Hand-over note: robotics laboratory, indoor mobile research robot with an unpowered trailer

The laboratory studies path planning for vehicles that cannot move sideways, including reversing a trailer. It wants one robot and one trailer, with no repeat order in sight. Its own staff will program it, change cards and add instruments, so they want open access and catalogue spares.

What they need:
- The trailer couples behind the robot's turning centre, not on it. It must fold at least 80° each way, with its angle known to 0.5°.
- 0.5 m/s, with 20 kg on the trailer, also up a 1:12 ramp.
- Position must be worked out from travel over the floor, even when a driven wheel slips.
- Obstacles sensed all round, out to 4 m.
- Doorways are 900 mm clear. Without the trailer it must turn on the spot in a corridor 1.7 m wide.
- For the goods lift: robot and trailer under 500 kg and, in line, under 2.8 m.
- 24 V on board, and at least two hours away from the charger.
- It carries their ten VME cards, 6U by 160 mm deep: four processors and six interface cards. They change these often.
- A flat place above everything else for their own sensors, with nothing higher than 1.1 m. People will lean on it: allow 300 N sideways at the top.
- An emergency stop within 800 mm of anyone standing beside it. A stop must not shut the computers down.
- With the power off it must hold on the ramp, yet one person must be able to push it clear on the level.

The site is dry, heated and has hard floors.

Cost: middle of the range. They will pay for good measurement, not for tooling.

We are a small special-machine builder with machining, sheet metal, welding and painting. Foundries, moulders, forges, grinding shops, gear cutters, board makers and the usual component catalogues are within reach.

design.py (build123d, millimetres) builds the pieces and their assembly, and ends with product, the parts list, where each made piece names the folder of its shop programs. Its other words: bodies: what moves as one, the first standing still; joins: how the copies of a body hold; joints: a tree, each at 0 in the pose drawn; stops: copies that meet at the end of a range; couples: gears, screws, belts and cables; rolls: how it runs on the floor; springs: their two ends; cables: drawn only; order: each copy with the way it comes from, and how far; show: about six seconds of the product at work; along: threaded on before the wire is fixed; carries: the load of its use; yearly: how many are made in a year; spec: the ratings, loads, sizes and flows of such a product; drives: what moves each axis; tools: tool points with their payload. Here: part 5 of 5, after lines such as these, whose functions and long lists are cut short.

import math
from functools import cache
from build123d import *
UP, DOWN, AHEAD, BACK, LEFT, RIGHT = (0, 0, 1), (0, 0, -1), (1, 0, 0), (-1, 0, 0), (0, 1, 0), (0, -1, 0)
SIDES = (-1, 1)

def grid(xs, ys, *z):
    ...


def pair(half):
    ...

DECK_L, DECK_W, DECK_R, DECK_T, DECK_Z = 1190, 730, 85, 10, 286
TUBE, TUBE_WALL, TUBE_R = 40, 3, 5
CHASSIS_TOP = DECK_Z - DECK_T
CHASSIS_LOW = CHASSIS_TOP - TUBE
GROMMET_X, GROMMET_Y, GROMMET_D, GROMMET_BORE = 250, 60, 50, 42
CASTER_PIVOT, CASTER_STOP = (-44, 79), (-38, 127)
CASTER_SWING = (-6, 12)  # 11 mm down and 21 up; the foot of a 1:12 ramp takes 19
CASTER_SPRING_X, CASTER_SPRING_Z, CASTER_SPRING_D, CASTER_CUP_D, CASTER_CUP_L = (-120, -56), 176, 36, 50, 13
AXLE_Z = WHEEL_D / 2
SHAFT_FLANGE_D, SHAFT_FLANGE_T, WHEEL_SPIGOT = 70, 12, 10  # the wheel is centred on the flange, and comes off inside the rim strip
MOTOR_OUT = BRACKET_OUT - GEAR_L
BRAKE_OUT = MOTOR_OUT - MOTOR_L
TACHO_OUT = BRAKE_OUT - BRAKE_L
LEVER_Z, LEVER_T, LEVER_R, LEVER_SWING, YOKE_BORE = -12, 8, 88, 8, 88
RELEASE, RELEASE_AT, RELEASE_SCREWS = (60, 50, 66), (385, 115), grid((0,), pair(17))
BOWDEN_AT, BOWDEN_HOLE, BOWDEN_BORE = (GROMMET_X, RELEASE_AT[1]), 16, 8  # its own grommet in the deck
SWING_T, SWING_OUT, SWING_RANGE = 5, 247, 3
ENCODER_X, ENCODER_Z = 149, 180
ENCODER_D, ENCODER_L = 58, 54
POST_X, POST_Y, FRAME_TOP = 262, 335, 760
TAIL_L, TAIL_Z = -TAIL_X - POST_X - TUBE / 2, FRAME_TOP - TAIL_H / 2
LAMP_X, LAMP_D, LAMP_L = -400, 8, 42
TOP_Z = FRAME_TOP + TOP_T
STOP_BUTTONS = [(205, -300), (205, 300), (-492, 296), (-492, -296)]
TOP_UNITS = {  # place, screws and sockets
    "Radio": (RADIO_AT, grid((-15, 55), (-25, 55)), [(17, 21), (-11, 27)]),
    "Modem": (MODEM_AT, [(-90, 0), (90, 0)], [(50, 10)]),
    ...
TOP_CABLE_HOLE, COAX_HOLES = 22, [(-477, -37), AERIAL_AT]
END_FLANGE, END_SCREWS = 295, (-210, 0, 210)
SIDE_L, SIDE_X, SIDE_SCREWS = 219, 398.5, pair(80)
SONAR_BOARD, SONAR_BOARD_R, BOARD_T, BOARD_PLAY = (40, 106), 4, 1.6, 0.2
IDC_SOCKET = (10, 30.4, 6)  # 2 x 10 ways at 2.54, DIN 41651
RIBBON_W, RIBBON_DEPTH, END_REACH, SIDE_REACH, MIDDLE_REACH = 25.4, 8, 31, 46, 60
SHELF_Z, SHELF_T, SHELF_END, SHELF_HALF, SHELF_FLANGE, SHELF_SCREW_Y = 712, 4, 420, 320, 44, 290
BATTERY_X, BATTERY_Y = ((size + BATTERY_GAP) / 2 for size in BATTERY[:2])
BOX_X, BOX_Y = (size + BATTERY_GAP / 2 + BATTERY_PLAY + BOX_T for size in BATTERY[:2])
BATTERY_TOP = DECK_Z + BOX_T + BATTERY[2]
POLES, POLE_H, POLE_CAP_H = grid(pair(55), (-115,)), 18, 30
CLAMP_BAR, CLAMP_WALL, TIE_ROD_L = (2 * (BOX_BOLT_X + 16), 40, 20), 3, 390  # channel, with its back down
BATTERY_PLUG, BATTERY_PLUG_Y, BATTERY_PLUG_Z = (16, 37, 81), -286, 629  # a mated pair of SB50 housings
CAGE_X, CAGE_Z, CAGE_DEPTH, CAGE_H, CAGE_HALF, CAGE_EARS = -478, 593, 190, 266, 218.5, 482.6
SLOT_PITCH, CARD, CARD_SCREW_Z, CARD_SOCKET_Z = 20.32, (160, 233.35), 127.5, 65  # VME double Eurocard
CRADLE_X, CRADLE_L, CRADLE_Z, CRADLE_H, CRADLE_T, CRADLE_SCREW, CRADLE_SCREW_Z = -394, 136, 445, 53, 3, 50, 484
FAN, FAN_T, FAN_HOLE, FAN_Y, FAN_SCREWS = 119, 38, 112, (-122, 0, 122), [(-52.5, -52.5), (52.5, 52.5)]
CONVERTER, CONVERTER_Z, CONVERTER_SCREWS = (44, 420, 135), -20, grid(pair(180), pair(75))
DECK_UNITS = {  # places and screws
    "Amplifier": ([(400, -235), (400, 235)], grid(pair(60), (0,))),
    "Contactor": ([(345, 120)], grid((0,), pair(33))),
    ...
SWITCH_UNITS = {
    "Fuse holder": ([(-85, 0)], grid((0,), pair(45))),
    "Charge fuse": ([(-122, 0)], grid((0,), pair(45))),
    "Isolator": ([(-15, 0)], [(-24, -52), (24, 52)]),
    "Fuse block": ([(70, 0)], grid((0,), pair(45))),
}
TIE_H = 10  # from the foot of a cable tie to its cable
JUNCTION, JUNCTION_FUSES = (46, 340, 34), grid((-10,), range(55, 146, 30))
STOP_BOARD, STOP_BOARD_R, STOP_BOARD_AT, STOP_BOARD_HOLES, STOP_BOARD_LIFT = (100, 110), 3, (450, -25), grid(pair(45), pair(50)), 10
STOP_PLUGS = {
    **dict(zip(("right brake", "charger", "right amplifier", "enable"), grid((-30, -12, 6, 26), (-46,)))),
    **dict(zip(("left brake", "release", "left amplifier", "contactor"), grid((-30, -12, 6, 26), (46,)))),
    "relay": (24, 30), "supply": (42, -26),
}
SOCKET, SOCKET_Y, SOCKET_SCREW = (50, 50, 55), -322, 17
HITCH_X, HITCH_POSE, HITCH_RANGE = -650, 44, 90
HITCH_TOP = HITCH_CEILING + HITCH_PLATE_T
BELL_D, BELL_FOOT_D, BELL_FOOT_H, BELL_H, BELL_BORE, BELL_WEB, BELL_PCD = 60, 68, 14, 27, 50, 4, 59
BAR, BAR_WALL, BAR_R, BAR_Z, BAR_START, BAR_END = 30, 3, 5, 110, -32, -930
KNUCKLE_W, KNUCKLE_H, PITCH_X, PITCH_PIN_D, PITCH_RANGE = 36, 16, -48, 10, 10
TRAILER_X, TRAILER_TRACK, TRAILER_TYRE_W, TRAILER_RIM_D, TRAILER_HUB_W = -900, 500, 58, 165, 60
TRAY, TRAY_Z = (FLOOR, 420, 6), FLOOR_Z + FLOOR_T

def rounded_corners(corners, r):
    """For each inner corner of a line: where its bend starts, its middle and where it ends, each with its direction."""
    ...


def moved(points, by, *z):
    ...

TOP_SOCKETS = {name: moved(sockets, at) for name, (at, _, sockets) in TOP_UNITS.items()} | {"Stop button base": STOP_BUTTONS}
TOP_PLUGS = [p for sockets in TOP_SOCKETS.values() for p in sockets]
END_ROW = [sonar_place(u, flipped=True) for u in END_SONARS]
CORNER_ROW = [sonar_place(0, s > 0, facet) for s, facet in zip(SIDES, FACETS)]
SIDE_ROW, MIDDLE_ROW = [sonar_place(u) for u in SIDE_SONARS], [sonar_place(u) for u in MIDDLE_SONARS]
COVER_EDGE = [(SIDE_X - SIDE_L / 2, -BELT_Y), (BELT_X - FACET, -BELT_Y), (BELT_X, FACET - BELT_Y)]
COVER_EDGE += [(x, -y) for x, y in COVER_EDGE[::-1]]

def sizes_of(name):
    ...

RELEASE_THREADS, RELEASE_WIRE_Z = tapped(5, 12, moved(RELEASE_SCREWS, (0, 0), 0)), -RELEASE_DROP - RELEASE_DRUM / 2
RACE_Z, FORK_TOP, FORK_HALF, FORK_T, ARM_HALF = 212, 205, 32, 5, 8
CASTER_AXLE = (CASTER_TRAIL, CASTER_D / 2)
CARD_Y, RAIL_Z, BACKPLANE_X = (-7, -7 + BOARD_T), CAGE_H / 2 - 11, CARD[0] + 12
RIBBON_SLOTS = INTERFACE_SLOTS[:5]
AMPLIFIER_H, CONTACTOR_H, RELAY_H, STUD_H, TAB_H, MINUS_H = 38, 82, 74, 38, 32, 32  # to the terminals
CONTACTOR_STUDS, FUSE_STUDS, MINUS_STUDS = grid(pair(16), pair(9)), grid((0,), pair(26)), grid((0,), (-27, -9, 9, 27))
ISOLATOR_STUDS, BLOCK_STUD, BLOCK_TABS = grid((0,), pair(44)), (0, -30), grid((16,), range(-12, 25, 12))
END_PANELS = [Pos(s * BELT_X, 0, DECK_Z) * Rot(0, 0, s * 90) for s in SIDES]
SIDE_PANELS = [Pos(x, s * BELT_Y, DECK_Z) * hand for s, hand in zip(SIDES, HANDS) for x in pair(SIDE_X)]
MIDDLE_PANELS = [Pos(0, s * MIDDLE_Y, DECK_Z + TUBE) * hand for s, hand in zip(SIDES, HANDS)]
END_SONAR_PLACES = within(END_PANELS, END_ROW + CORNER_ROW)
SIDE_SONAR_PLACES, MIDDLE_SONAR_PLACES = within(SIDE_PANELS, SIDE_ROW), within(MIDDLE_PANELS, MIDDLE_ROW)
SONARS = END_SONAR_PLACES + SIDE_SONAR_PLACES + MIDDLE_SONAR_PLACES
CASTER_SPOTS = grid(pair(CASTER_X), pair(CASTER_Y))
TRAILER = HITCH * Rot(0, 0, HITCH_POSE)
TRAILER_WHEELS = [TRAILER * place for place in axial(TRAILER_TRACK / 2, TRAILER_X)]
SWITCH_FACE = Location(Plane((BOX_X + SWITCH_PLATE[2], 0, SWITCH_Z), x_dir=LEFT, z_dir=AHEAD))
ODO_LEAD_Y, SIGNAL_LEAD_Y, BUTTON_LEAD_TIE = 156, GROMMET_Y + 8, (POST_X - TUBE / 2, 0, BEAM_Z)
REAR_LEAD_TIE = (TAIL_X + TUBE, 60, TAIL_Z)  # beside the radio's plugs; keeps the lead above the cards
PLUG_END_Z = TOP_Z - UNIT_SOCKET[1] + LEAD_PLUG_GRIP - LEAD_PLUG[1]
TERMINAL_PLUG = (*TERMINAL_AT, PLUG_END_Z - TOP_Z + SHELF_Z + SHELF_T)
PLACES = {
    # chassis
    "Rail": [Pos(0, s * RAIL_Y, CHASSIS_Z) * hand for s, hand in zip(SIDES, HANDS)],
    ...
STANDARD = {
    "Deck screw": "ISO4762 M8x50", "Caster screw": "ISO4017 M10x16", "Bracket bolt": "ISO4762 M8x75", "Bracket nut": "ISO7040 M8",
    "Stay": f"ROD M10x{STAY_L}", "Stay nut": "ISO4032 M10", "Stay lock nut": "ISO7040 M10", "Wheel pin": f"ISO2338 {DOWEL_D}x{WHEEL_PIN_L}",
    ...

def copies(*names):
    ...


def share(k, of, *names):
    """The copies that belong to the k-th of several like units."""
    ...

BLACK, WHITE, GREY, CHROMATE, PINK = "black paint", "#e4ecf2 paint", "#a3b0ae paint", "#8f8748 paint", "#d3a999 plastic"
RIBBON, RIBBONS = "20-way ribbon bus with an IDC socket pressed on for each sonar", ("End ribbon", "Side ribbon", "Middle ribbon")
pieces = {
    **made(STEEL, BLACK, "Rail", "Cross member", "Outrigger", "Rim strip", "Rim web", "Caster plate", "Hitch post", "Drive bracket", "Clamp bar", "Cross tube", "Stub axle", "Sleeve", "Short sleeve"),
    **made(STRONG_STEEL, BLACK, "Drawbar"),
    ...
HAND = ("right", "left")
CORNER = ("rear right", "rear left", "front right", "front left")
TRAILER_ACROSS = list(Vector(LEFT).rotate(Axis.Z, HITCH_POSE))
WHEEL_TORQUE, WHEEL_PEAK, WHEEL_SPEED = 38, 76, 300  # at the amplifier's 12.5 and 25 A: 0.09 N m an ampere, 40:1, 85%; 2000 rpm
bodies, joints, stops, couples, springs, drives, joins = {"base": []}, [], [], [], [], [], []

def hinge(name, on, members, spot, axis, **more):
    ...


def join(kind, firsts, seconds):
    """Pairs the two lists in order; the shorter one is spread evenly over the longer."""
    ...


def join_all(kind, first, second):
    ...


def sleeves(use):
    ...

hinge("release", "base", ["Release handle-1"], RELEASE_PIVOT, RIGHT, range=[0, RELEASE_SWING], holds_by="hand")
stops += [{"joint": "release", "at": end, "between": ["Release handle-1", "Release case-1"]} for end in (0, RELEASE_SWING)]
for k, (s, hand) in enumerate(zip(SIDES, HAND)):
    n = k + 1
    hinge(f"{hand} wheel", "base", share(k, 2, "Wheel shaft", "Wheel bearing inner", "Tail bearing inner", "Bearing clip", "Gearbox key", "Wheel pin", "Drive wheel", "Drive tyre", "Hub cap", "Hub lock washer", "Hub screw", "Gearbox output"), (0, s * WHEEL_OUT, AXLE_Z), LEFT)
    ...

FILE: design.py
for k, ((x, y), corner) in enumerate(zip(CASTER_SPOTS, CORNER)):
    swivel, arm = f"{corner} swivel", f"{corner} caster arm"
    hinge(swivel, "base", share(k, 4, "Caster fork", "Caster spring"), (x, y, RACE_Z), UP)
    hinge(arm, swivel, share(k, 4, "Caster arm"), (x + CASTER_PIVOT[0], y, CASTER_PIVOT[1]), RIGHT, range=list(CASTER_SWING))
    stops += [{"joint": arm, "at": end, "between": share(k, 4, "Caster arm", "Caster fork")} for end in CASTER_SWING]
    springs.append({"copy": f"Caster spring-{k + 1}", "from": [swivel, [x + CASTER_SPRING_X[0], y, CASTER_SPRING_Z]], "to": [arm, [x + CASTER_SPRING_X[1], y, CASTER_SPRING_Z]]})
    hinge(f"{corner} caster wheel", arm, share(k, 4, "Caster wheel", "Caster tyre"), (x + CASTER_AXLE[0], y, CASTER_AXLE[1]), LEFT)

HITCH_ENDS = [-HITCH_RANGE - HITCH_POSE, HITCH_RANGE - HITCH_POSE]
hinge("hitch", "base", copies("Hitch shaft", "Hitch bearing inner", "Knuckle", "Cross pin", "Coupling", "Coupling set screw", "Hitch encoder shaft"), (HITCH_X, 0, BAR_Z), UP, range=HITCH_ENDS)
stops += [{"joint": "hitch", "at": end, "between": ["Drawbar-1", buffer]} for end, buffer in zip(HITCH_ENDS, ("Buffer-2", "Buffer-1"))]
hinge("trailer", "hitch", copies("Drawbar", "Cross tube", "Short sleeve", "Stub axle", "Trailer bearing inner", "Hub spacer", "Axle washer", "Axle screw", "Trailer hoop", "Stringer", "Trailer floor", "Trailer board", "Trailer bumper", "Trailer bolt", "Trailer board screw", "Reflector", "Pitch pin", "Pitch clip"), (TRAILER * Pos(PITCH_X, 0, BAR_Z)).position, TRAILER_ACROSS, range=list(pair(PITCH_RANGE)))
stops += [{"joint": "trailer", "at": end, "between": ["Drawbar-1", "Knuckle-1"]} for end in pair(PITCH_RANGE)]
for k, hand in enumerate(HAND):
    hinge(f"{hand} trailer wheel", "trailer", share(k, 2, "Trailer rim", "Trailer tyre", "Trailer bearing outer"), TRAILER_WHEELS[k].position, TRAILER_ACROSS)

# Joins. Steel is MIG-welded, the trailer's aluminium hoop TIG-welded.
for rail in copies("Rail"):
    join("weld", [rail], copies("Cross member", "Caster plate"))
join_all("weld", "Rail", "Outrigger")
join_all("weld", "Rim strip", "Rail")
join_all("weld", "Rim strip", "Outrigger")
join("weld", copies("Rim web"), copies("Cross member")[:2])
for strip in copies("Rim strip"):
    join("weld", [strip], copies("Rim web"))
join("weld", ["Rim strip-1", "Cross member-1", "Trailer hoop-1"], ["Rim strip-2", "Hitch post-1", "Trailer hoop-2"])
for name in ("Sill", "Side beam"):
    join("weld", copies("Post"), copies(name) * 2)
join_all("weld", "Post", "Cross beam")
for name in ("Tail beam", "Gusset"):
    join("weld", copies("Post")[:2], copies(name))
for first, second in (("Tail beam", "Gusset"), ("Tail beam", "Rear beam"), ("Battery trough", "Battery wall"), ("Battery trough", "Battery spacer"), ("Drawbar", "Cross tube")):
    join_all("weld", first, second)
join("weld", ["Cross tube-1"], copies("Stub axle"))
join("weld", ["Battery wall-1"], ["Switch plate-1"])
join_all("weld", "Cross tube", "Short sleeve")
for use, tubes in (("rail", copies("Rail")), ("deck", copies("Rail") * 4), ("hitch", ["Hitch post-1"]), ("frame", copies("Sill") * 2)):
    join("weld", tubes, sleeves(use))
join_all("weld", "Trailer hoop", "Stringer")
for first, second in (("Bumper", "Rim strip"), ("Trailer bumper", "Trailer hoop"), ("Name plate", "Battery trough"), ("Drive tyre", "Drive wheel")):
    join_all("glue", first, second)
for first, second in (("Ring bearing inner", "Odometer hub"), ("Stop pin", "Drive bracket"), ("Bracket dowel", "Drive bracket"), ("Block dowel", "Pivot block"), ("Wheel pin", "Drive wheel")):  # retaining compound
    join_all("glue", first, second)
join("glue", copies("Hitch bearing outer"), copies("Hitch base", "Hitch top"))  # bearing-fit compound: the drawbar's pull swings round these rings
join("glue", copies("Cable tie"), ["Deck-1"] * 6 + ["Cross beam-2", "Rear beam-1"])
join("crimp", copies("Rivet nut"), copies("Side beam") * 2 + ["Rear beam-1"] * 2 + ["Cross beam-2"] * 2 + ["Outrigger-2"] * 2)
join("snap", copies("Grommet", "Bowden grommet"), ["Deck-1"])
join_all("clamp", "Pole cap", "Battery")  # its clamping screw is left off
join_all("glue", "Battery pad", "Clamp bar")
join("rests", copies("Battery"), ["Battery trough-1"])  # each stands in its bay under its pad: friction holds it up to 1 g, and beyond that the bay stops it
join("glue", ["Reflector-1", "Pilot lamp-1"], ["Trailer hoop-2", "Tail beam-1"])
for first, second in (("Transducer", "Sonar board"), ("Sonar plug", "Sonar board")):
    join_all("solder", first, second)
for first, second in (
    ("Wheel bearing inner", "Wheel shaft"), ("Tail bearing inner", "Wheel shaft"), ("Ring bearing outer", "Odometer wheel"), ("Pivot bush", "Pivot block"),
    ("Hitch bearing inner", "Hitch shaft"), ("Cross pin", "Hitch shaft"), ("Cross pin", "Knuckle"), ("Buffer", "Buffer pin"), ("Trailer bearing outer", "Trailer rim"),
    ("Tube plug", "Tail beam"), ("Fan nut", "Rack cradle"),
    ("Gearbox input", "Motor rotor"), ("Code disc", "Motor rotor"),  # each slides on and is then clamped by its unit's own slit hub
    ("Brake disc", "Motor rotor"),  # its hub is pressed on the shaft's flat; the disc floats on the hub's splines
    ("Odometer tyre", "Odometer wheel"),  # stretched into its groove
    ("Rack ribbon", "Junction box"),  # its plugs latch in their sockets, here and on the cards
):
    join_all("press", first, second)
join("press", copies("Rack ribbon"), copies("Interface panel")[:len(RIBBON_SLOTS)])
join_all("press", "Bus socket", "Sonar plug")  # latched
join("press", copies("Lead plug"), [unit for name, sockets in TOP_SOCKETS.items() for unit in copies(name) for _ in range(len(sockets) // len(PLACES[name]))] + ["Terminal-1"])  # latched
join_all("press", "Lead bush", "Top deck")
PANEL_NUTS = {}
for nut, panel in zip(copies("Panel nut"), [panel for kind, screws in (("End panel", END_SCREWS), ("Side panel", SIDE_SCREWS)) for panel in copies(kind) for _ in screws]):
    PANEL_NUTS.setdefault(panel, []).append(nut)
    join("press", [nut], [panel])
ROWS = [len(END_ROW + CORNER_ROW)] * len(END_PANELS) + [len(SIDE_ROW)] * len(SIDE_PANELS) + [len(MIDDLE_ROW)] * len(MIDDLE_PANELS)
PANEL_SONARS = {panel: range(sum(ROWS[:k]), sum(ROWS[:k + 1])) for k, panel in enumerate(copies("End panel", "Side panel", "Middle panel"))}
for panel, row in PANEL_SONARS.items():
    nuts = [nut for n in row for nut in share(n, len(SONARS), "Sonar nut")]
    PANEL_NUTS.setdefault(panel, []).extend(nuts)
    join("press", nuts, [panel])


# Order of assembly
def put(names, way=UP, travel=60, **more):
    return {"put": [names] if isinstance(names, str) else names, "from": list(way), "travel": travel, **more}


def by_path(names, *moves):
    return {"put": names, "path": [list(move) for move in moves]}


def group(name, *steps):
    return {"group": name, "steps": [step for item in steps for step in (item if isinstance(item, list) else [item])]}


def first(names):
    return {"put": [names] if isinstance(names, str) else names}


def in_place(names, how):
    return [{"put": [name], "in_place": how} for name in names]


def way_of(copy, local=UP):
    name, number = copy.rsplit("-", 1)
    place = PLACES[name][int(number) - 1]
    return tuple(round(v, 5) for v in (place * Pos(local)).position - place.position)


def along_axis(names, travel=None, local=UP):
    """Each copy comes in along its own axis; those that come the same way share a step."""
    ways = {}
    for copy in names:
        ways.setdefault(way_of(copy, local), []).append(copy)
    reach = travel or 5 + max(sizes_of(STANDARD[copy.rsplit("-", 1)[0]])[-1] for copy in names)
    return [put(members, way, reach) for way, members in ways.items()]


def screw_in(*names):
    return [step for name in names for step in along_axis(copies(name))]


def plugged_in(sonars):
    """Each bight of the bus is passed out through its slot, and its socket is pushed into the sonar's header from the side."""
    ways = {}
    for n in sonars:
        socket = f"Bus socket-{n + 1}"
        ways.setdefault((way_of(socket, (-IDC_SOCKET[0] - 1, 0, 0)), way_of(socket, (0, 0, 60))), []).append(socket)
    return [by_path(sockets, *moves) for moves, sockets in ways.items()] + in_place([copies(*RIBBONS)[n] for n in sonars], "threaded")


def one_by_one(names, way, travel):
    return [put(name, way, travel) for name in names]


order, on_chassis, under_deck = [], [], []
for k, (s, hand) in enumerate(zip(SIDES, HAND)):
    outer, inner = (0, s, 0), (0, -s, 0)

    def own(*names):
        return share(k, 2, *names)

    def raised(name, sideways):
        """Comes up from below, and then slides sideways into its place."""
        return by_path([f"@{hand} {name}"], (0, s * sideways, 0), (0, 0, -300))

    def bolted(name):
        return [by_path(own(f"{name} bolt"), (0, -s * 95, 0), (0, 0, 60)), by_path(own(f"{name} nut"), (0, s * 20, 0), (0, 0, 60))]

    order += [
        # each bearing is pressed on the shaft by its inner ring; its outer ring slides into the housing
        group(f"{hand} shaft", first(own("Wheel shaft")), put(own("Wheel bearing inner", "Wheel bearing outer"), inner, 120)),
        group(f"{hand} tyred wheel", first(own("Drive wheel")), put(own("Drive tyre"), outer), put(own("Wheel pin"), outer, 50)),
        # the tyre is stretched over the rim
        group(f"{hand} ring", first(own("Odometer wheel")), in_place(own("Odometer tyre"), "opened"), put(own("Ring bearing inner", "Ring bearing outer"), inner, 20), put(own("Ring pulley"), inner, 20), along_axis(own("Ring pulley screw")), put(own("Odometer hub"), inner, 40)),
        group(f"{hand} block", first(own("Pivot block")), along_axis(own("Pivot bush"), 20), along_axis(own("Block dowel"))),
        group(
            f"{hand} odometer", first(own("Swing plate")),
            put(own("Spring lug"), inner, 20), along_axis(own("Lug screw")),
            put(own("Pivot pin"), inner, 20), put(own("Pivot washer"), outer, 10), along_axis(own("Pivot screw")),
            put(own("Odometer encoder", "Odometer encoder shaft"), inner, 40), along_axis(own("Odometer encoder washer"), 5), along_axis(own("Odometer encoder screw")),
            put(own("Encoder pulley"), outer, 30), along_axis(own("Pulley set screw")),
            in_place(own("Odometer belt"), "wound"),  # an endless belt, hung on slack before the ring wheel goes in
            put(f"@{hand} ring", outer, 40), along_axis(own("Odometer hub screw")),
        ),
        group(
            f"{hand} drive", first(own("Drive bracket")), put(own("Stop pin"), outer, 30), along_axis(own("Bracket dowel")), put(own("Bearing housing"), outer, 30),
            put(f"@{hand} shaft", outer, 130), put(own("Tail bearing inner", "Tail bearing outer"), inner, 65), put(own("Bearing clip"), inner, 50), put(own("Gearbox key"), UP, 10),
            put(own("Gearbox case", "Gearbox output", "Gearbox input"), inner, 50), along_axis(own("Housing screw")),
            put(own("Motor stator", "Motor rotor"), inner, 40), along_axis(own("Motor screw")),
            put(own("Brake body", "Brake disc", "Brake lever"), inner, 60), along_axis(own("Brake screw")),
            put(own("Motor encoder", "Code disc"), inner, 30), along_axis(own("Motor encoder screw")),
        ),
    ]
    on_chassis += [raised("drive", -12), *bolted("Bracket"), raised("block", -12), *bolted("Block")]
    under_deck += [  # wheel, tyres and belt come off the finished robot the same way
        raised("odometer", 62), put(own("Pivot clip"), DOWN, 20),
        put(own("Spring rod nut"), inner, 20), put(own("Spring rod"), DOWN, 140), put(own("Odometer spring"), DOWN, 80), *[put(own(name), DOWN, 40) for name in ("Spring washer", "Spring nut", "Spring lock nut")],
        raised("tyred wheel", WHEEL_SPIGOT + 1), put(own("Hub cap"), outer, 20), put(own("Hub lock washer"), outer, 10), *along_axis(own("Hub screw")),
    ]

for k in range(len(SONARS)):
    out = way_of(f"Sonar housing-{k + 1}")
    order.append(group(
        f"sonar {k + 1}", first(f"Sonar board-{k + 1}"), put(share(k, len(SONARS), "Transducer"), out, 10),
        put(f"Sonar plug-{k + 1}", out, 20), put(f"Sonar housing-{k + 1}", out, 30),
    ))

for panel, row in PANEL_SONARS.items():
    order.append(group(
        f"{panel} with sonars", first(panel), along_axis(PANEL_NUTS[panel], 5), [put(f"@sonar {n + 1}", way_of(f"Sonar housing-{n + 1}"), 20) for n in row],
        along_axis([screw for n in row for screw in share(n, len(SONARS), "Sonar screw")]),
    ))

TRAILER_BACK = list(Vector(BACK).rotate(Axis.Z, HITCH_POSE))
TRAILER_SIDES = [[s * v for v in TRAILER_ACROSS] for s in SIDES]
for k, hand in enumerate(HAND):
    near, far = zip(share(k, 2, "Trailer bearing inner"), share(k, 2, "Trailer bearing outer"))
    order.append(group(f"{hand} trolley wheel", first(share(k, 2, "Trailer rim", "Trailer tyre")), put(list(near), TRAILER_SIDES[1 - k], 20), put(f"Hub spacer-{k + 1}", TRAILER_SIDES[k], 55), put(list(far), TRAILER_SIDES[k], 20)))

order += [
    group(
        "chassis", first("Rail-1"), put(copies("Cross member")), put("Rail-2", LEFT), put(copies("Outrigger")), put(copies("Caster plate"), DOWN), put("Hitch post-1", DOWN),
        put("Rim strip-1"), put("Rim strip-2"), put(copies("Rim web")),
        [by_path(sleeves("rail")[6 * k:6 * k + 6], (0, s * 45, 0), (0, 0, 60)) for k, s in enumerate(SIDES)], along_axis(sleeves("deck") + sleeves("hitch"), 45),
        along_axis(copies("Rivet nut")[-2:], 15),
    ),
    group("deck", first("Deck-1"), put(copies("Grommet", "Bowden grommet"), UP, 20), put(copies("Cable tie")[:-2], DOWN, 20), put(copies("Rack pillar"), UP, 20), screw_in("Rack pillar screw")),
    group(
        "frame", first("Post-1"), put(["Sill-1", "Side beam-1"], AHEAD), put("Post-3", AHEAD), put(copies("Cross beam"), LEFT), put(["Post-2", "Post-4"], LEFT),
        put(["Sill-2", "Side beam-2"], LEFT), put(copies("Tail beam"), BACK), put("Rear beam-1", BACK), put(copies("Gusset"), DOWN),
        [by_path(sleeves("frame")[k::2], (0, 0, 45), (0, s * 60, 0)) for k, s in enumerate(SIDES)],
        along_axis(copies("Rivet nut")[:-2], 15), put(copies("Cable tie")[-2:-1], BACK, 20), put(copies("Cable tie")[-1:], AHEAD, 20), put(copies("Tube plug"), BACK, 20), put("Pilot lamp-1", RIGHT, 50),
    ),
    group(
        "battery box", first("Battery trough-1"), put(copies("Battery spacer")), put("Battery wall-1", AHEAD), put("Battery wall-2", BACK), put("Switch plate-1", AHEAD), put("Name plate-1", RIGHT, 10),
        put(copies("Battery plug", *SWITCH_UNITS), AHEAD), put("Service plug-1", BACK), along_axis(copies("Battery plug washer"), 5), screw_in("Battery plug screw", "Switch unit screw"),
    ),
    group(
        "shelf", first("Shelf-1"), put(["Release case-1", "Release handle-1"], DOWN, 20), screw_in("Release screw"),
        put(["Terminal-1", "Terminal lid-1"]), screw_in("Terminal screw"), put(copies("Lead plug")[-1], DOWN, 20),
    ),
    *[group(f"{hand} hold-down", first(share(k, 2, "Clamp bar")), put(share(k, 2, "Battery pad"), DOWN, 10)) for k, hand in enumerate(HAND)],
    group("cradle", first("Rack cradle-1"), along_axis(copies("Fan nut"), 5), put(copies("Fan"), DOWN, 20), screw_in("Fan screw")),
    group(
        "rack", first(["Card cage-1", "Backplane-1"]), put("Converter-1", AHEAD, 20), screw_in("Converter screw"),
        [put([card, panel], BACK, 180) for kind in ("Interface", "Processor") for card, panel in zip(copies(f"{kind} card"), copies(f"{kind} panel"))], screw_in("Card screw"),
    ),
    group("front cover", first("Front cover-1"), put(copies("Column"), UP, 20), screw_in("Column foot screw")),
    group(
        "top", first("Top deck-1"), put(copies("Lead bush"), DOWN, 20), put(copies("Tall pillar", "Short pillar", *TOP_UNITS), UP, 20), [put(share(k, 4, "Stop button base", "Stop button"), UP, 20) for k in range(4)],
        screw_in("Pillar foot screw", "Top unit screw"),
    ),
    group("hitch shaft", first("Hitch shaft-1"), put("Knuckle-1", UP, 80), put("Cross pin-1", TRAILER_ACROSS, 45), put(["Hitch bearing inner-1", "Hitch bearing outer-1"], DOWN, 20), put(["Hitch bearing inner-2", "Hitch bearing outer-2"], UP, 35)),
    group(
        "hitch head", first("Encoder bell-1"), put(copies("Hitch encoder", "Hitch encoder shaft", "Hitch encoder plug"), UP, 20), screw_in("Hitch encoder screw"),
        put("Coupling-1", DOWN, 30), put("Coupling set screw-2", LEFT, 35), put("Hitch top-1", DOWN, 20), screw_in("Bell screw"),
    ),
    group(
        "hitch frame", first("Hitch base-1"), put(copies("Buffer pin"), UP, 20), along_axis(copies("Buffer washer"), 5), screw_in("Buffer screw"), put(copies("Buffer"), UP, 40), put("Hitch upright-1", UP, 20),
        put("@hitch shaft", UP, 30), put("@hitch head", UP, 40), put(copies("Fit bolt"), UP, 120), along_axis(copies("Fit bolt washer"), 20), along_axis(copies("Fit bolt nut"), 20),
        put("Coupling set screw-1", LEFT, 35),
    ),
    group("trailer hoop", first("Trailer hoop-1"), put("Trailer hoop-2", TRAILER_SIDES[1]), put(copies("Stringer")), in_place(["Trailer bumper-1"], "wound")),
    group(
        "trailer", first("Drawbar-1"), put(copies("Cross tube")), put(copies("Short sleeve"), UP, 35), along_axis(copies("Stub axle"), 35),
        [put(f"@{hand} trolley wheel", way, 70) for hand, way in zip(HAND, TRAILER_SIDES)], along_axis(copies("Axle washer"), 10), screw_in("Axle screw"),
        put("@trailer hoop", UP, 150), screw_in("Trailer bolt"), put("Trailer floor-1", UP, 110), put("Trailer board-1", UP, 110), screw_in("Trailer board screw"),
        put("Reflector-1", UP, 30),
    ),
    group("stay", first("Stay-1"), along_axis(copies("Stay nut"), 60, DOWN), along_axis(copies("Stay lock nut"), 30)),
    first("@chassis"), *on_chassis,
    put("@stay", DOWN), put("@deck"), *screw_in("Deck screw"), *in_place(["Bumper-1"], "wound"), *under_deck,
    put("Belly cover-1", DOWN, 160), *screw_in("Belly screw"), put("Charging socket-1", DOWN), *screw_in("Socket screw"),
    *[put(share(k, 4, "Caster top", "Caster fork", "Caster arm", "Caster spring", "Caster wheel", "Caster tyre"), DOWN) for k in range(4)],
    *[by_path(copies("Caster screw")[k::2], (0, 0, -20), (0, s * 20, 0), (0, 0, -230)) for k, s in enumerate(SIDES)],
    put("@hitch frame", BACK, 100), *screw_in("Hitch bolt"),
    put(copies(*DECK_UNITS, "Board spacer")), *screw_in("Deck unit screw"), put("Stop board-1"), *screw_in("Board screw"),
    put(copies("Rack mount"), UP, 20), put("@cradle"), *screw_in("Cradle screw"), put("@rack", UP, 100), *screw_in("Cage screw"),
    *in_place(copies("Rack ribbon"), "threaded"),  # bent by hand and plugged in at both ends
    put("@battery box"), *screw_in("Battery box screw"), put(copies("Tie rod"), UP, 30), put(copies("Tie rod lock nut"), UP, TIE_ROD_L), put(copies("Tie tube"), UP, TIE_ROD_L),
    *one_by_one([f"@{panel} with sonars" for panel in copies("End panel", "Side panel")], UP, 500), *screw_in("Panel screw"),
    *plugged_in([n for panel in copies("End panel", "Side panel") for n in PANEL_SONARS[panel]]),  # at the corners the bight drops in between two panels
    put("Rear cover-1", BACK, 300), put("@front cover"), *screw_in("Cover screw"),
    put("@frame", UP, 500), *[put(f"@{panel} with sonars", (0, s, 0)) for s, panel in zip(SIDES, copies("Middle panel"))],
    *[by_path(copies(name)[k::2], (0, 0, 230), (0, s * 100, 0)) for name in ("Frame washer", "Frame bolt") for k, s in enumerate(SIDES)],
    *plugged_in([n for panel in copies("Middle panel") for n in PANEL_SONARS[panel]]),
    *one_by_one(copies("Battery"), UP, 500),  # on a hoist through the frame, as when they are changed
    *one_by_one([f"@{hand} hold-down" for hand in HAND], UP, 150), *along_axis(copies("Tie rod nut"), 20), put(copies("Pole cap"), UP, 30),
    put("@shelf", AHEAD, 200), *screw_in("Column top screw", "Shelf screw"),
    by_path(["@top"], (0, 0, 8), (-100, 0, 0), (0, 0, 100)), *screw_in("Top deck screw"),
    *[by_path([plug], (0, 0, -14), (0, math.copysign(270, y) - y, 0), (0, 0, -36), (-650 - x, 0, 0)) for plug, (x, y) in zip(copies("Lead plug"), TOP_PLUGS)],  # from behind, past the rack
    put("Lower star-1"), *screw_in("Lower star screw"), put("Upper star-1"), *screw_in("Upper star screw"),
    put("@trailer", TRAILER_BACK), put("Pitch pin-1", TRAILER_ACROSS, 45), put("Pitch clip-1", [-v for v in way_of("Pitch clip-1", AHEAD)], 15),
]

# Rails
#   24 V, 330 Ah: four 6 V batteries in series, with a service plug in the middle link; battery plug, 63 A fuse, isolator, fuse block; 10 mm2 cable, return on the minus bar.
#   24 V drive: for each amplifier a 20 A fuse, one pole of the contactor and 2.5 mm2; 12.5 A, and 25 A for two seconds. 47 ohm across each pole precharges it.
#   24 V stop circuit, 1.4 A: 5 A fuse, 1 mm2, 3.15 A fuse on the stop board; its interlock chain takes 17 mA, behind 250 mA.
#   24 V charging, 20 A: socket, 2.5 mm2, 25 A fuse, to the battery's side of the isolator, so that it charges switched off.
#   5 V 26 A, +12 V 4 A, -12 V 0.5 A: converter, on a 20 A fuse ahead of the contactor, so that a stop leaves the computers running.
#   +12 V outside the rack, fused in the junction box: sonar bus 1 A; fans 2 A; radio, modem, gyro and pilot lamp 2 A; terminal 1 A.
# Drivers and inputs
#   Each motor: its amplifier, 2 x 2.5 mm2. Four stop buttons: two loops in one four-core lead, to the safety relay.
#   Safety relay: one lead to the stop board. Its three contacts feed the contactor's coil, both brakes and both amplifiers' enable inputs, each by a lead from the board.
#   Its reset passes the joystick's enable button and the contactor's mirror contact, so a welded pole bars a restart.
#   Its supply is cut while the charger is plugged in, the brake release is held up or the watchdog contact is open; each has a lead to the stop board.
#   Five ribbons, from the right, join five cards to the junction box:
#     sonar card: one bus to 32 sonars, which it addresses one at a time, timing each echo;
#     counter card: two motor and two odometer encoders; analogue card: both amplifiers' commands and the joystick;
#     serial card: modem, gyro and terminal; first digital card: the watchdog contact, which the processors keep closed, and the converter's power-fail signal.
#   Hitch encoder: its own lead to the second digital card. Radio: Ethernet lead to the first processor card; three leads pass a clock from one processor to the next.
# Each lead ends in a lug or a keyed plug, and a lead of several cores is drawn as one
cables = []
RED, DARK, PALE, BLUE, YELLOW = "#b42418 plastic", "black rubber", "#b4c4d0 plastic", "#1c3c9c plastic", "#c8a828 plastic"


def lay(d, finish, stations, rides={}):
    """Stations are (point, direction); rides names the body of each, by its number, that isn't on the base."""
    on = {k % len(stations): body for k, body in rides.items()}
    through = [[on.get(k, "base"), [round(v, 2) for v in p], [round(v, 4) for v in way.normalized()]] for k, (p, way) in enumerate(stations)]
    cables.append({"d": d, "finish": finish, "through": through})


def run(d, finish, *corners, radius=None, **more):
    """Straight runs, with bends of 3.5 diameters at the corners unless a radius is given."""
    points = [Vector(p) for p in corners]
    stations = [(points[0], points[1] - points[0])]
    for bend in rounded_corners(points, radius or 3.5 * d):
        stations += bend[(bend[0][0] - stations[-1][0]).length < 1:]
    lay(d, finish, stations + [(points[-1], points[-1] - points[-2])], **more)


def loop(d, finish, leaves, enters, *through):
    """A free loop."""
    points = [Vector(p) for p in through]
    ways = [(b - a).normalized() + (c - b).normalized() for a, b, c in zip(points, points[1:], points[2:])]
    lay(d, finish, list(zip(points, [Vector(leaves), *ways, Vector(enters)])))


def level(point, z):
    return (point[0], point[1], z)


def near(point, x=0, y=0):
    return (point[0] + x, point[1] + y, point[2])


def over(start, end, z):
    """Leaves upright, crosses at the height z and arrives upright."""
    return [start, level(start, z), level(end, z), end]


def studs(name, points, height):
    return moved(points, DECK_UNITS[name][0][0], DECK_Z + height)


def switch_studs(name, points, height):
    return [tuple((SWITCH_FACE * Pos(*p)).position) for p in moved(points, SWITCH_UNITS[name][0][0], height)]


def ahead(point, x):
    return (x, point[1], point[2])


def from_fuse(way, end, z):
    """Forward from its tab, clear of the ways below it, down to the height z and across."""
    out = ahead(WAYS[way], WAYS[way][0] + 16 + 6 * list(WAYS).index(way))
    return [WAYS[way], *over(out, end, z)]


def grommet(end, side, x, y):
    return (end * GROMMET_X + x, side * (GROMMET_Y + y))


def down_through(start, high, hole, low):
    return [start, level(start, high), level(hole, high), level(hole, low)]


def to_junction(hole, low, z, y):
    """Up through a rear grommet and into the front face of the junction box."""
    return [level(hole, low), level(hole, z), (-400, y, z), (JUNCTION_FACE, y, z)]


def socket(slot, row, proud=8):
    return (CAGE_X - proud, slot * SLOT_PITCH, CAGE_Z + row * CARD_SOCKET_Z)


JUNCTION_X, JUNCTION_END, JUNCTION_TOP = DECK_UNITS["Junction box"][0][0][0], JUNCTION[1] / 2, DECK_Z + JUNCTION[2]
JUNCTION_FACE, LOW_ROW, HIGH_ROW = JUNCTION_X + JUNCTION[0] / 2, DECK_Z + 18, DECK_Z + 28
POLES_IN, POLES_OUT = (studs("Contactor", spots, CONTACTOR_H) for spots in (CONTACTOR_STUDS[:2], CONTACTOR_STUDS[2:]))
UNFUSED, FUSED = switch_studs("Fuse holder", FUSE_STUDS, STUD_H)
ISOLATOR_OUT, ISOLATOR_IN = switch_studs("Isolator", ISOLATOR_STUDS, STUD_H)
(LIVE,) = switch_studs("Fuse block", [BLOCK_STUD], STUD_H)
CHARGE_IN, _ = switch_studs("Charge fuse", FUSE_STUDS, STUD_H)
WAYS = dict(zip(("converter", "stop", "right", "left"), switch_studs("Fuse block", BLOCK_TABS, TAB_H)))
STUD_BEND_X, TIED_Z = LIVE[0] + 27, CHASSIS_TOP - TIE_H
MINUS = studs("Minus bar", MINUS_STUDS, MINUS_H)
BOARD_PLUGS = {name: moved([spot], STOP_BOARD_AT, DECK_Z + STOP_BOARD_LIFT + BOARD_T)[0] for name, spot in STOP_PLUGS.items()}
POLE_X, POLE_Y, POLE_TOP = [BATTERY_X + x for x, _ in POLES], BATTERY_Y - POLES[0][1], BATTERY_TOP + POLE_H
PLUG_LOW, PLUG_MIDDLE, LINK_Z = BATTERY_PLUG_Z - BATTERY_PLUG[2] / 2, BOX_X + BATTERY_PLUG[0] / 2, BATTERY_TOP + 60
CONVERTER_X, CONVERTER_LOW = CAGE_X + CAGE_DEPTH + 26, CAGE_Z + CONVERTER_Z - CONVERTER[2] / 2

# batteries to fuse block
for y in pair(POLE_Y):
    run(7, BLUE, *over((-POLE_X[0], y, POLE_TOP), (POLE_X[0], y, POLE_TOP), LINK_Z))
PLUG_PLUS, PLUG_MINUS = grid((PLUG_MIDDLE,), (BATTERY_PLUG_Y - 8, BATTERY_PLUG_Y + 8), PLUG_LOW)
for finish, y, way in ((RED, -POLE_Y, PLUG_PLUS), (DARK, POLE_Y, PLUG_MINUS)):
    for s, colour in zip(SIDES, (BLUE, finish)):
        run(7, colour, *over((s * POLE_X[1], y, POLE_TOP), (s * way[0], way[1], PLUG_LOW + BATTERY_PLUG[2]), LINK_Z))
run(7, PALE, PLUG_PLUS, level(PLUG_PLUS, 495), (STUD_BEND_X, PLUG_PLUS[1], 495), ahead(UNFUSED, STUD_BEND_X), UNFUSED)
run(7, DARK, *over(PLUG_MINUS, MINUS[0], 395))
for start, end in ((FUSED, ISOLATOR_IN), (ISOLATOR_OUT, LIVE)):
    run(7, RED, start, ahead(start, STUD_BEND_X), ahead(end, STUD_BEND_X), end)

for k, (s, hand) in enumerate(zip(SIDES, HAND)):
    amplifier = level(DECK_UNITS["Amplifier"][0][k], DECK_Z + AMPLIFIER_H)
    run(4, RED, *from_fuse(hand, POLES_IN[k], 398 + 12 * k))
    run(4, RED, *over(POLES_OUT[k], near(amplifier, 20), 390))
    run(4, DARK, *over(MINUS[k + 1], near(amplifier, 35), 376 - 6 * k))
    hole, brushes = grommet(1, s, 2, 13), (16, s * (MOTOR_OUT - 34), AXLE_Z + 68)
    run(8, DARK, *down_through(near(amplifier, -10), 362, hole, brushes[2]), level((110, brushes[1]), brushes[2]), brushes)
    brake = (29.7, s * (TACHO_OUT + 5), AXLE_Z + 29.7)
    run(4, YELLOW, *down_through(BOARD_PLUGS[f"{hand} brake"], 346, grommet(1, s, -6, -14), 215), level(brake, 215), brake)
    tacho = (0, s * (TACHO_OUT - 11), AXLE_Z + 34)
    run(4, PALE, tacho, level(tacho, 210), *to_junction(grommet(-1, s, 0, -14), 210, LOW_ROW, s * 40))
    run(3, PALE, *over(BOARD_PLUGS[f"{hand} amplifier"], near(amplifier, 8), 352))
    run(5, PALE, *down_through(near(amplifier, -35), 344, grommet(1, s, -14, SIGNAL_LEAD_Y - GROMMET_Y), TIED_Z - 4), (150, s * SIGNAL_LEAD_Y, TIED_Z), (-150, s * SIGNAL_LEAD_Y, TIED_Z), *to_junction(grommet(-1, s, 10, SIGNAL_LEAD_Y - GROMMET_Y), TIED_Z - 4, HIGH_ROW, s * 90))
    counter = (ENCODER_X, s * (SWING_OUT - ENCODER_L), ENCODER_Z)
    slack = [near(counter, 0, -s * 40), (205, s * ODO_LEAD_Y, 220), (150, s * ODO_LEAD_Y, TIED_Z)]
    run(4, PALE, counter, *slack, (-150, s * ODO_LEAD_Y, TIED_Z), *to_junction(grommet(-1, s, -2, 14), 252, LOW_ROW, s * 76), rides=dict.fromkeys((0, 1), f"{hand} odometer swing"))

# converter, charging socket and stop board
for finish, side, feed in ((RED, 1, from_fuse("converter", level(grommet(1, 1, -13, -4), 244), 440)), (DARK, -1, down_through(near(MINUS[3], -2), 334, grommet(1, -1, -13, -4), 244))):
    riser = grommet(-1, side, -GROMMET_BORE / 2 + 5, -3)
    run(4, finish, *feed, level(riser, 244), level(riser, CONVERTER_LOW))
for finish, y in ((RED, -20), (DARK, 0), (YELLOW, 20)):
    run(5, finish, *over((CONVERTER_X, y, CONVERTER_LOW), (CAGE_X + BACKPLANE_X + 1.5, y, CAGE_Z - CAGE_H / 2 + 2), 430))
run(5, YELLOW, (CONVERTER_X, 115, CONVERTER_LOW), (CONVERTER_X, 115, HIGH_ROW), (JUNCTION_FACE, 115, HIGH_ROW))
monitor = (CONVERTER_X - 11, -CONVERTER[1] / 2, CONVERTER_LOW + 12)
run(4, DARK, monitor, near(monitor, 0, -24), (-322, -234, 510), (-331, -234, LOW_ROW), (-497, -234, LOW_ROW), (-497, -JUNCTION_END, LOW_ROW))
SOCKET_Z, SOCKET_BACK = CHASSIS_LOW - 45, -SOCKET_Y - SOCKET[1] / 2
run(4, RED, *[(FUSED[0] - 6, stud[1] - s * 7, FUSED[2]) for stud, s in ((FUSED, 1), (CHARGE_IN, -1))])
charge = [CHARGE_IN, *over(ahead(CHARGE_IN, CHARGE_IN[0] + 16), level(grommet(1, -1, 11, 3), SOCKET_Z), 420)]
for finish, feed in ((RED, charge), (DARK, down_through(near(MINUS[3], 2), 364, grommet(1, -1, 16, -3), SOCKET_Z))):
    run(4, finish, *feed, (feed[-1][0], -SOCKET_BACK, SOCKET_Z))
hole = grommet(1, -1, 6, -8)
run(3, PALE, *down_through(BOARD_PLUGS["charger"], 354, hole, SOCKET_Z - 6), (hole[0], -SOCKET_BACK, SOCKET_Z - 6))
RELEASE_BACK, CONTACT_Z = RELEASE_AT[0] - RELEASE[0] / 2, SHELF_Z - 12
riser = (COVER_EDGE[0][0] - 9, RELEASE_AT[1] + 15)
run(3, DARK, *down_through(BOARD_PLUGS["release"], 437, riser, CONTACT_Z), (RELEASE_BACK, riser[1], CONTACT_Z))
run(3, RED, *from_fuse("stop", near(BOARD_PLUGS["supply"], 0, 2), 380))
run(3, DARK, *over(near(MINUS[2], 3), near(BOARD_PLUGS["supply"], 0, -2), 362))
coil = near(level(DECK_UNITS["Contactor"][0][0], DECK_Z + 40), 21)
run(5, YELLOW, BOARD_PLUGS["contactor"], level(BOARD_PLUGS["contactor"], coil[2]), near(coil, 40), coil)
RELAY_IN, RELAY_OUT = studs("Safety relay", grid((0,), pair(31)), RELAY_H)
run(7, YELLOW, *over(BOARD_PLUGS["relay"], RELAY_IN, 392))
enable, hole = BOARD_PLUGS["enable"], grommet(1, -1, 4, -16)
run(4, PALE, enable, level(enable, 330), (400, -30, 330), level(hole, 330), level(hole, 256), (200, -28, 256), *to_junction(grommet(-1, -1, 11, -8), 256, HIGH_ROW, -58))

# brake release: the wire draws the right lever inward, and its sheath pushes the left one
BOWDEN_Z, LEVER_Y = AXLE_Z + LEVER_R, BRAKE_OUT + LEVER_Z
WIRE_Z = SHELF_Z + RELEASE_WIRE_Z
bowden = [(0, BOWDEN_AT[1], BOWDEN_Z), level(BOWDEN_AT, BOWDEN_Z), level(BOWDEN_AT, WIRE_Z)]
first_bend = dict.fromkeys(range(4), "left brake lever")
run(2, "steel", (0, -LEVER_Y, BOWDEN_Z), *bowden, level(RELEASE_AT, WIRE_Z), radius=40, rides=first_bend | {0: "right brake lever", -1: "release"})
run(5, DARK, (0, LEVER_Y + LEVER_T / 2, BOWDEN_Z), *bowden, (RELEASE_BACK, RELEASE_AT[1], WIRE_Z), radius=40, rides=first_bend)

# stop buttons, looped from one to the next
BUTTON_LEADS = [moved(grid((0,), pair(3)), spot, PLUG_END_Z) for spot in STOP_BUTTONS]
run(5, DARK, *down_through(RELAY_OUT, 430, (228, -230), 680), level(BUTTON_LEADS[0][0], 715), BUTTON_LEADS[0][0])
right, left, tied = BUTTON_LEADS[0][1], BUTTON_LEADS[1][0], near(BUTTON_LEAD_TIE, -TIE_H)
run(5, DARK, right, level(right, 724), near(tied, 0, -150), near(tied, 0, 150), level(left, 724), left)
run(5, DARK, *over(BUTTON_LEADS[1][1], BUTTON_LEADS[2][1], 712))
left, right, tied = BUTTON_LEADS[2][0], BUTTON_LEADS[3][1], near(REAR_LEAD_TIE, TIE_H)
run(5, DARK, left, level(left, 724), near(tied, 0, 90), near(tied, 0, -210), level(right, 724), right)

# units on top
(power, ethernet), (modem,), (gyro,), (joystick,) = (moved(TOP_SOCKETS[name], (0, 0), PLUG_END_Z) for name in ("Radio", "Modem", "Gyro", "Joystick"))
for lead, z, y in ((modem, 680, -162), (gyro, 728, -136), (TERMINAL_PLUG, 680, -108)):
    run(5, PALE, *down_through(lead, z, (-232, y), LOW_ROW), (JUNCTION_FACE, y, LOW_ROW))
run(5, DARK, *down_through(joystick, 730, (-345, 245), LOW_ROW), (JUNCTION_X, 245, LOW_ROW), (JUNCTION_X, JUNCTION_END, LOW_ROW))

lamp = (LAMP_X, LAMP_L - POST_Y - TUBE / 2, TAIL_Z)
run(4, DARK, *down_through(power, 733, (power[0], -256), HIGH_ROW), (power[0], -JUNCTION_END, HIGH_ROW))
run(3, DARK, lamp, near(lamp, 0, 38), (-466, -250, TAIL_Z), (-466, -250, HIGH_ROW), (-466, -JUNCTION_END, HIGH_ROW))
radio, aerial = moved(COAX_HOLES, (0, 0), TOP_Z)
loop(4, DARK, DOWN, UP, radio, (-471, -46, 746), (-458, -80, 738), (-440, -160, 737), (-425, -240, 733), (-380, -284, 724), (-262, -292, 716), (-150, -282, 712), (-98, -273, 720), level(aerial, 752), aerial)
for y in FAN_Y:
    frame = (CRADLE_X - FAN / 2, y, CRADLE_Z - FAN_T + 8)
    run(3, DARK, frame, near(frame, -18), level(near(frame, -18), JUNCTION_TOP))

# loops behind the rack: Ethernet, the hitch encoder's lead, and the leads between the processors
loop(8, BLUE, DOWN, AHEAD, ethernet, (-514, -1, 722), (-545, 5, 702), (-605, 15, 688), (-658, 33, 662), (-684, 60, 625), (-650, 85, 585), (-560, 102, 545), socket(5, -1))
loop(
    9, PALE, BACK, DOWN, socket(3, -1), near(socket(3, -1), -30), (-584, 56, 505), (-634, 36, 450), (-656, 12, 385), (-661, 2, 315),
    (HITCH_X - 10, 0, HITCH_TOP + BELL_H + ENCODER_L + 24),
)
for top, bottom, reach in ((5, 7, 72), (7, 8, 85), (8, 9, 60)):
    a, b = Vector(socket(top, 1, 3)), Vector(socket(bottom, -1, 3))
    bow = [(a.X - 10 - reach * math.sin(t), *tuple(a + (b - a) * (1 - math.cos(t)) / 2)[1:]) for t in (k * math.pi / 4 for k in range(5))]
    loop(5.5, PINK, BACK, AHEAD, a, *bow[1:-1], b)

# sonar bus, once round the belt and inside the posts, with a half twist where the next sonar lies the other way up, so that wire 1 meets pin 1; a 20-way ribbon, drawn as a cord
TAILS = [place * Pos(-reach, 0, -RIBBON_DEPTH) for places, reach in ((END_SONAR_PLACES, END_REACH), (SIDE_SONAR_PLACES, SIDE_REACH), (MIDDLE_SONAR_PLACES, MIDDLE_REACH)) for place in places]
TAP = RIBBON_W / 2 - 1.5
TAILS.sort(key=lambda tail: math.atan2(tail.position.Y, tail.position.X))


def tail_ends(tail, z):
    """A point on a ribbon's end, and one a bend's length further in."""
    return [(tail * Pos(0, 0, -depth)).position + Vector(0, 0, z) for depth in (0, 15)]


run(3, PINK, (JUNCTION_X, -40, JUNCTION_TOP), level((JUNCTION_X, -40), TAILS[0].position.Z - TAP), tail_ends(TAILS[0], -TAP)[0])
for here, there in zip(TAILS, TAILS[1:]):
    (a, a_in), (b, b_in) = tail_ends(here, TAP), tail_ends(there, -TAP)
    way = [a_in, b_in]
    if abs(here.position.Z - there.position.Z) > 1:
        way = [Vector(p.X, math.copysign(POST_Y - TUBE / 2 - 7, p.Y), p.Z) for p in (a, b)]
        if abs(a.X) < BOX_X:  # along the battery box first
            way[:1] = [a_in] + [Vector(math.copysign(BOX_X + x, a.X), y, a.Z) for x, y in ((10, a_in.Y), (34, way[0].Y))]
    run(3, PINK, a, *way, b)

def towed(angle, way):
    """The hitch angle after a straight run."""
    return math.degrees(2 * math.atan(math.tan(math.radians(angle) / 2) * math.exp(way / TRAILER_X)))


def rolled(way, **more):
    angle = towed(HITCH_POSE, way)
    trailer_way = -TRAILER_X * math.log(math.sin(math.radians(HITCH_POSE)) / math.sin(math.radians(angle)))
    wheels = {f"{hand} trailer wheel": round(math.degrees((trailer_way - s * TRAILER_TRACK / 2 * math.radians(angle - HITCH_POSE)) / AXLE_Z)) for s, hand in zip(SIDES, HAND)}
    return {"roll": way, "hitch": round(angle - HITCH_POSE), **wheels, **more}


HITCH_STOP_TORQUE = 240  # N m on a buffer when the loaded trailer jack-knifes and its tyres slide
SWUNG = {f"{corner} swivel": 180 for corner in CORNER}
show = [
    {"move": rolled(-450), "seconds": 1.6},
    {"move": rolled(-200, **SWUNG), "seconds": 1},
    {"move": rolled(300), "seconds": 1.1, "steady": True},
    {"move": rolled(1300), "seconds": 2.3},
]

product = {
    "name": "Hilare 2 bis mobile research robot with trailer",
    "yearly": 1,
    "pieces": pieces,
    "bodies": bodies,
    "joins": joins,
    "joints": joints,
    "stops": stops,
    "couples": couples,
    "springs": springs,
    "drives": drives,
    "tools": [{"on": "Trailer board-1", "at": list((TRAILER * Pos(TRAILER_X, 0, TRAY_Z + TRAY[2])).position), "payload_kg": 20}],
    "rolls": {
        "along": list(AHEAD),
        "wheels": [[f"{hand} {wheel}", f"{tyre}-{k + 1}"] for wheel, tyre in (("wheel", "Drive tyre"), ("odometer wheel", "Odometer tyre")) for k, hand in enumerate(HAND)]
        + [[f"{corner} caster wheel", f"Caster tyre-{2 * k + 1}"] for k, corner in enumerate(CORNER)],
    },
    "cables": cables,
    "order": order,
    "carries": [{"on": ["Trailer board-1"], "newtons": 200}],
    "show": show,
    "spec": {
        "grams": 415000,  # 400 kg for the robot, and an estimated 15 kg for the trailer
        "volts": 24,
        "run_hours": 2,
        "loads": [{"joint": "right wheel", "newton_metres": WHEEL_PEAK}, {"on": "Drawbar-1", "newtons": 280, "way": TRAILER_BACK}, {"joint": "hitch", "newton_metres": HITCH_STOP_TORQUE}],
    },
}
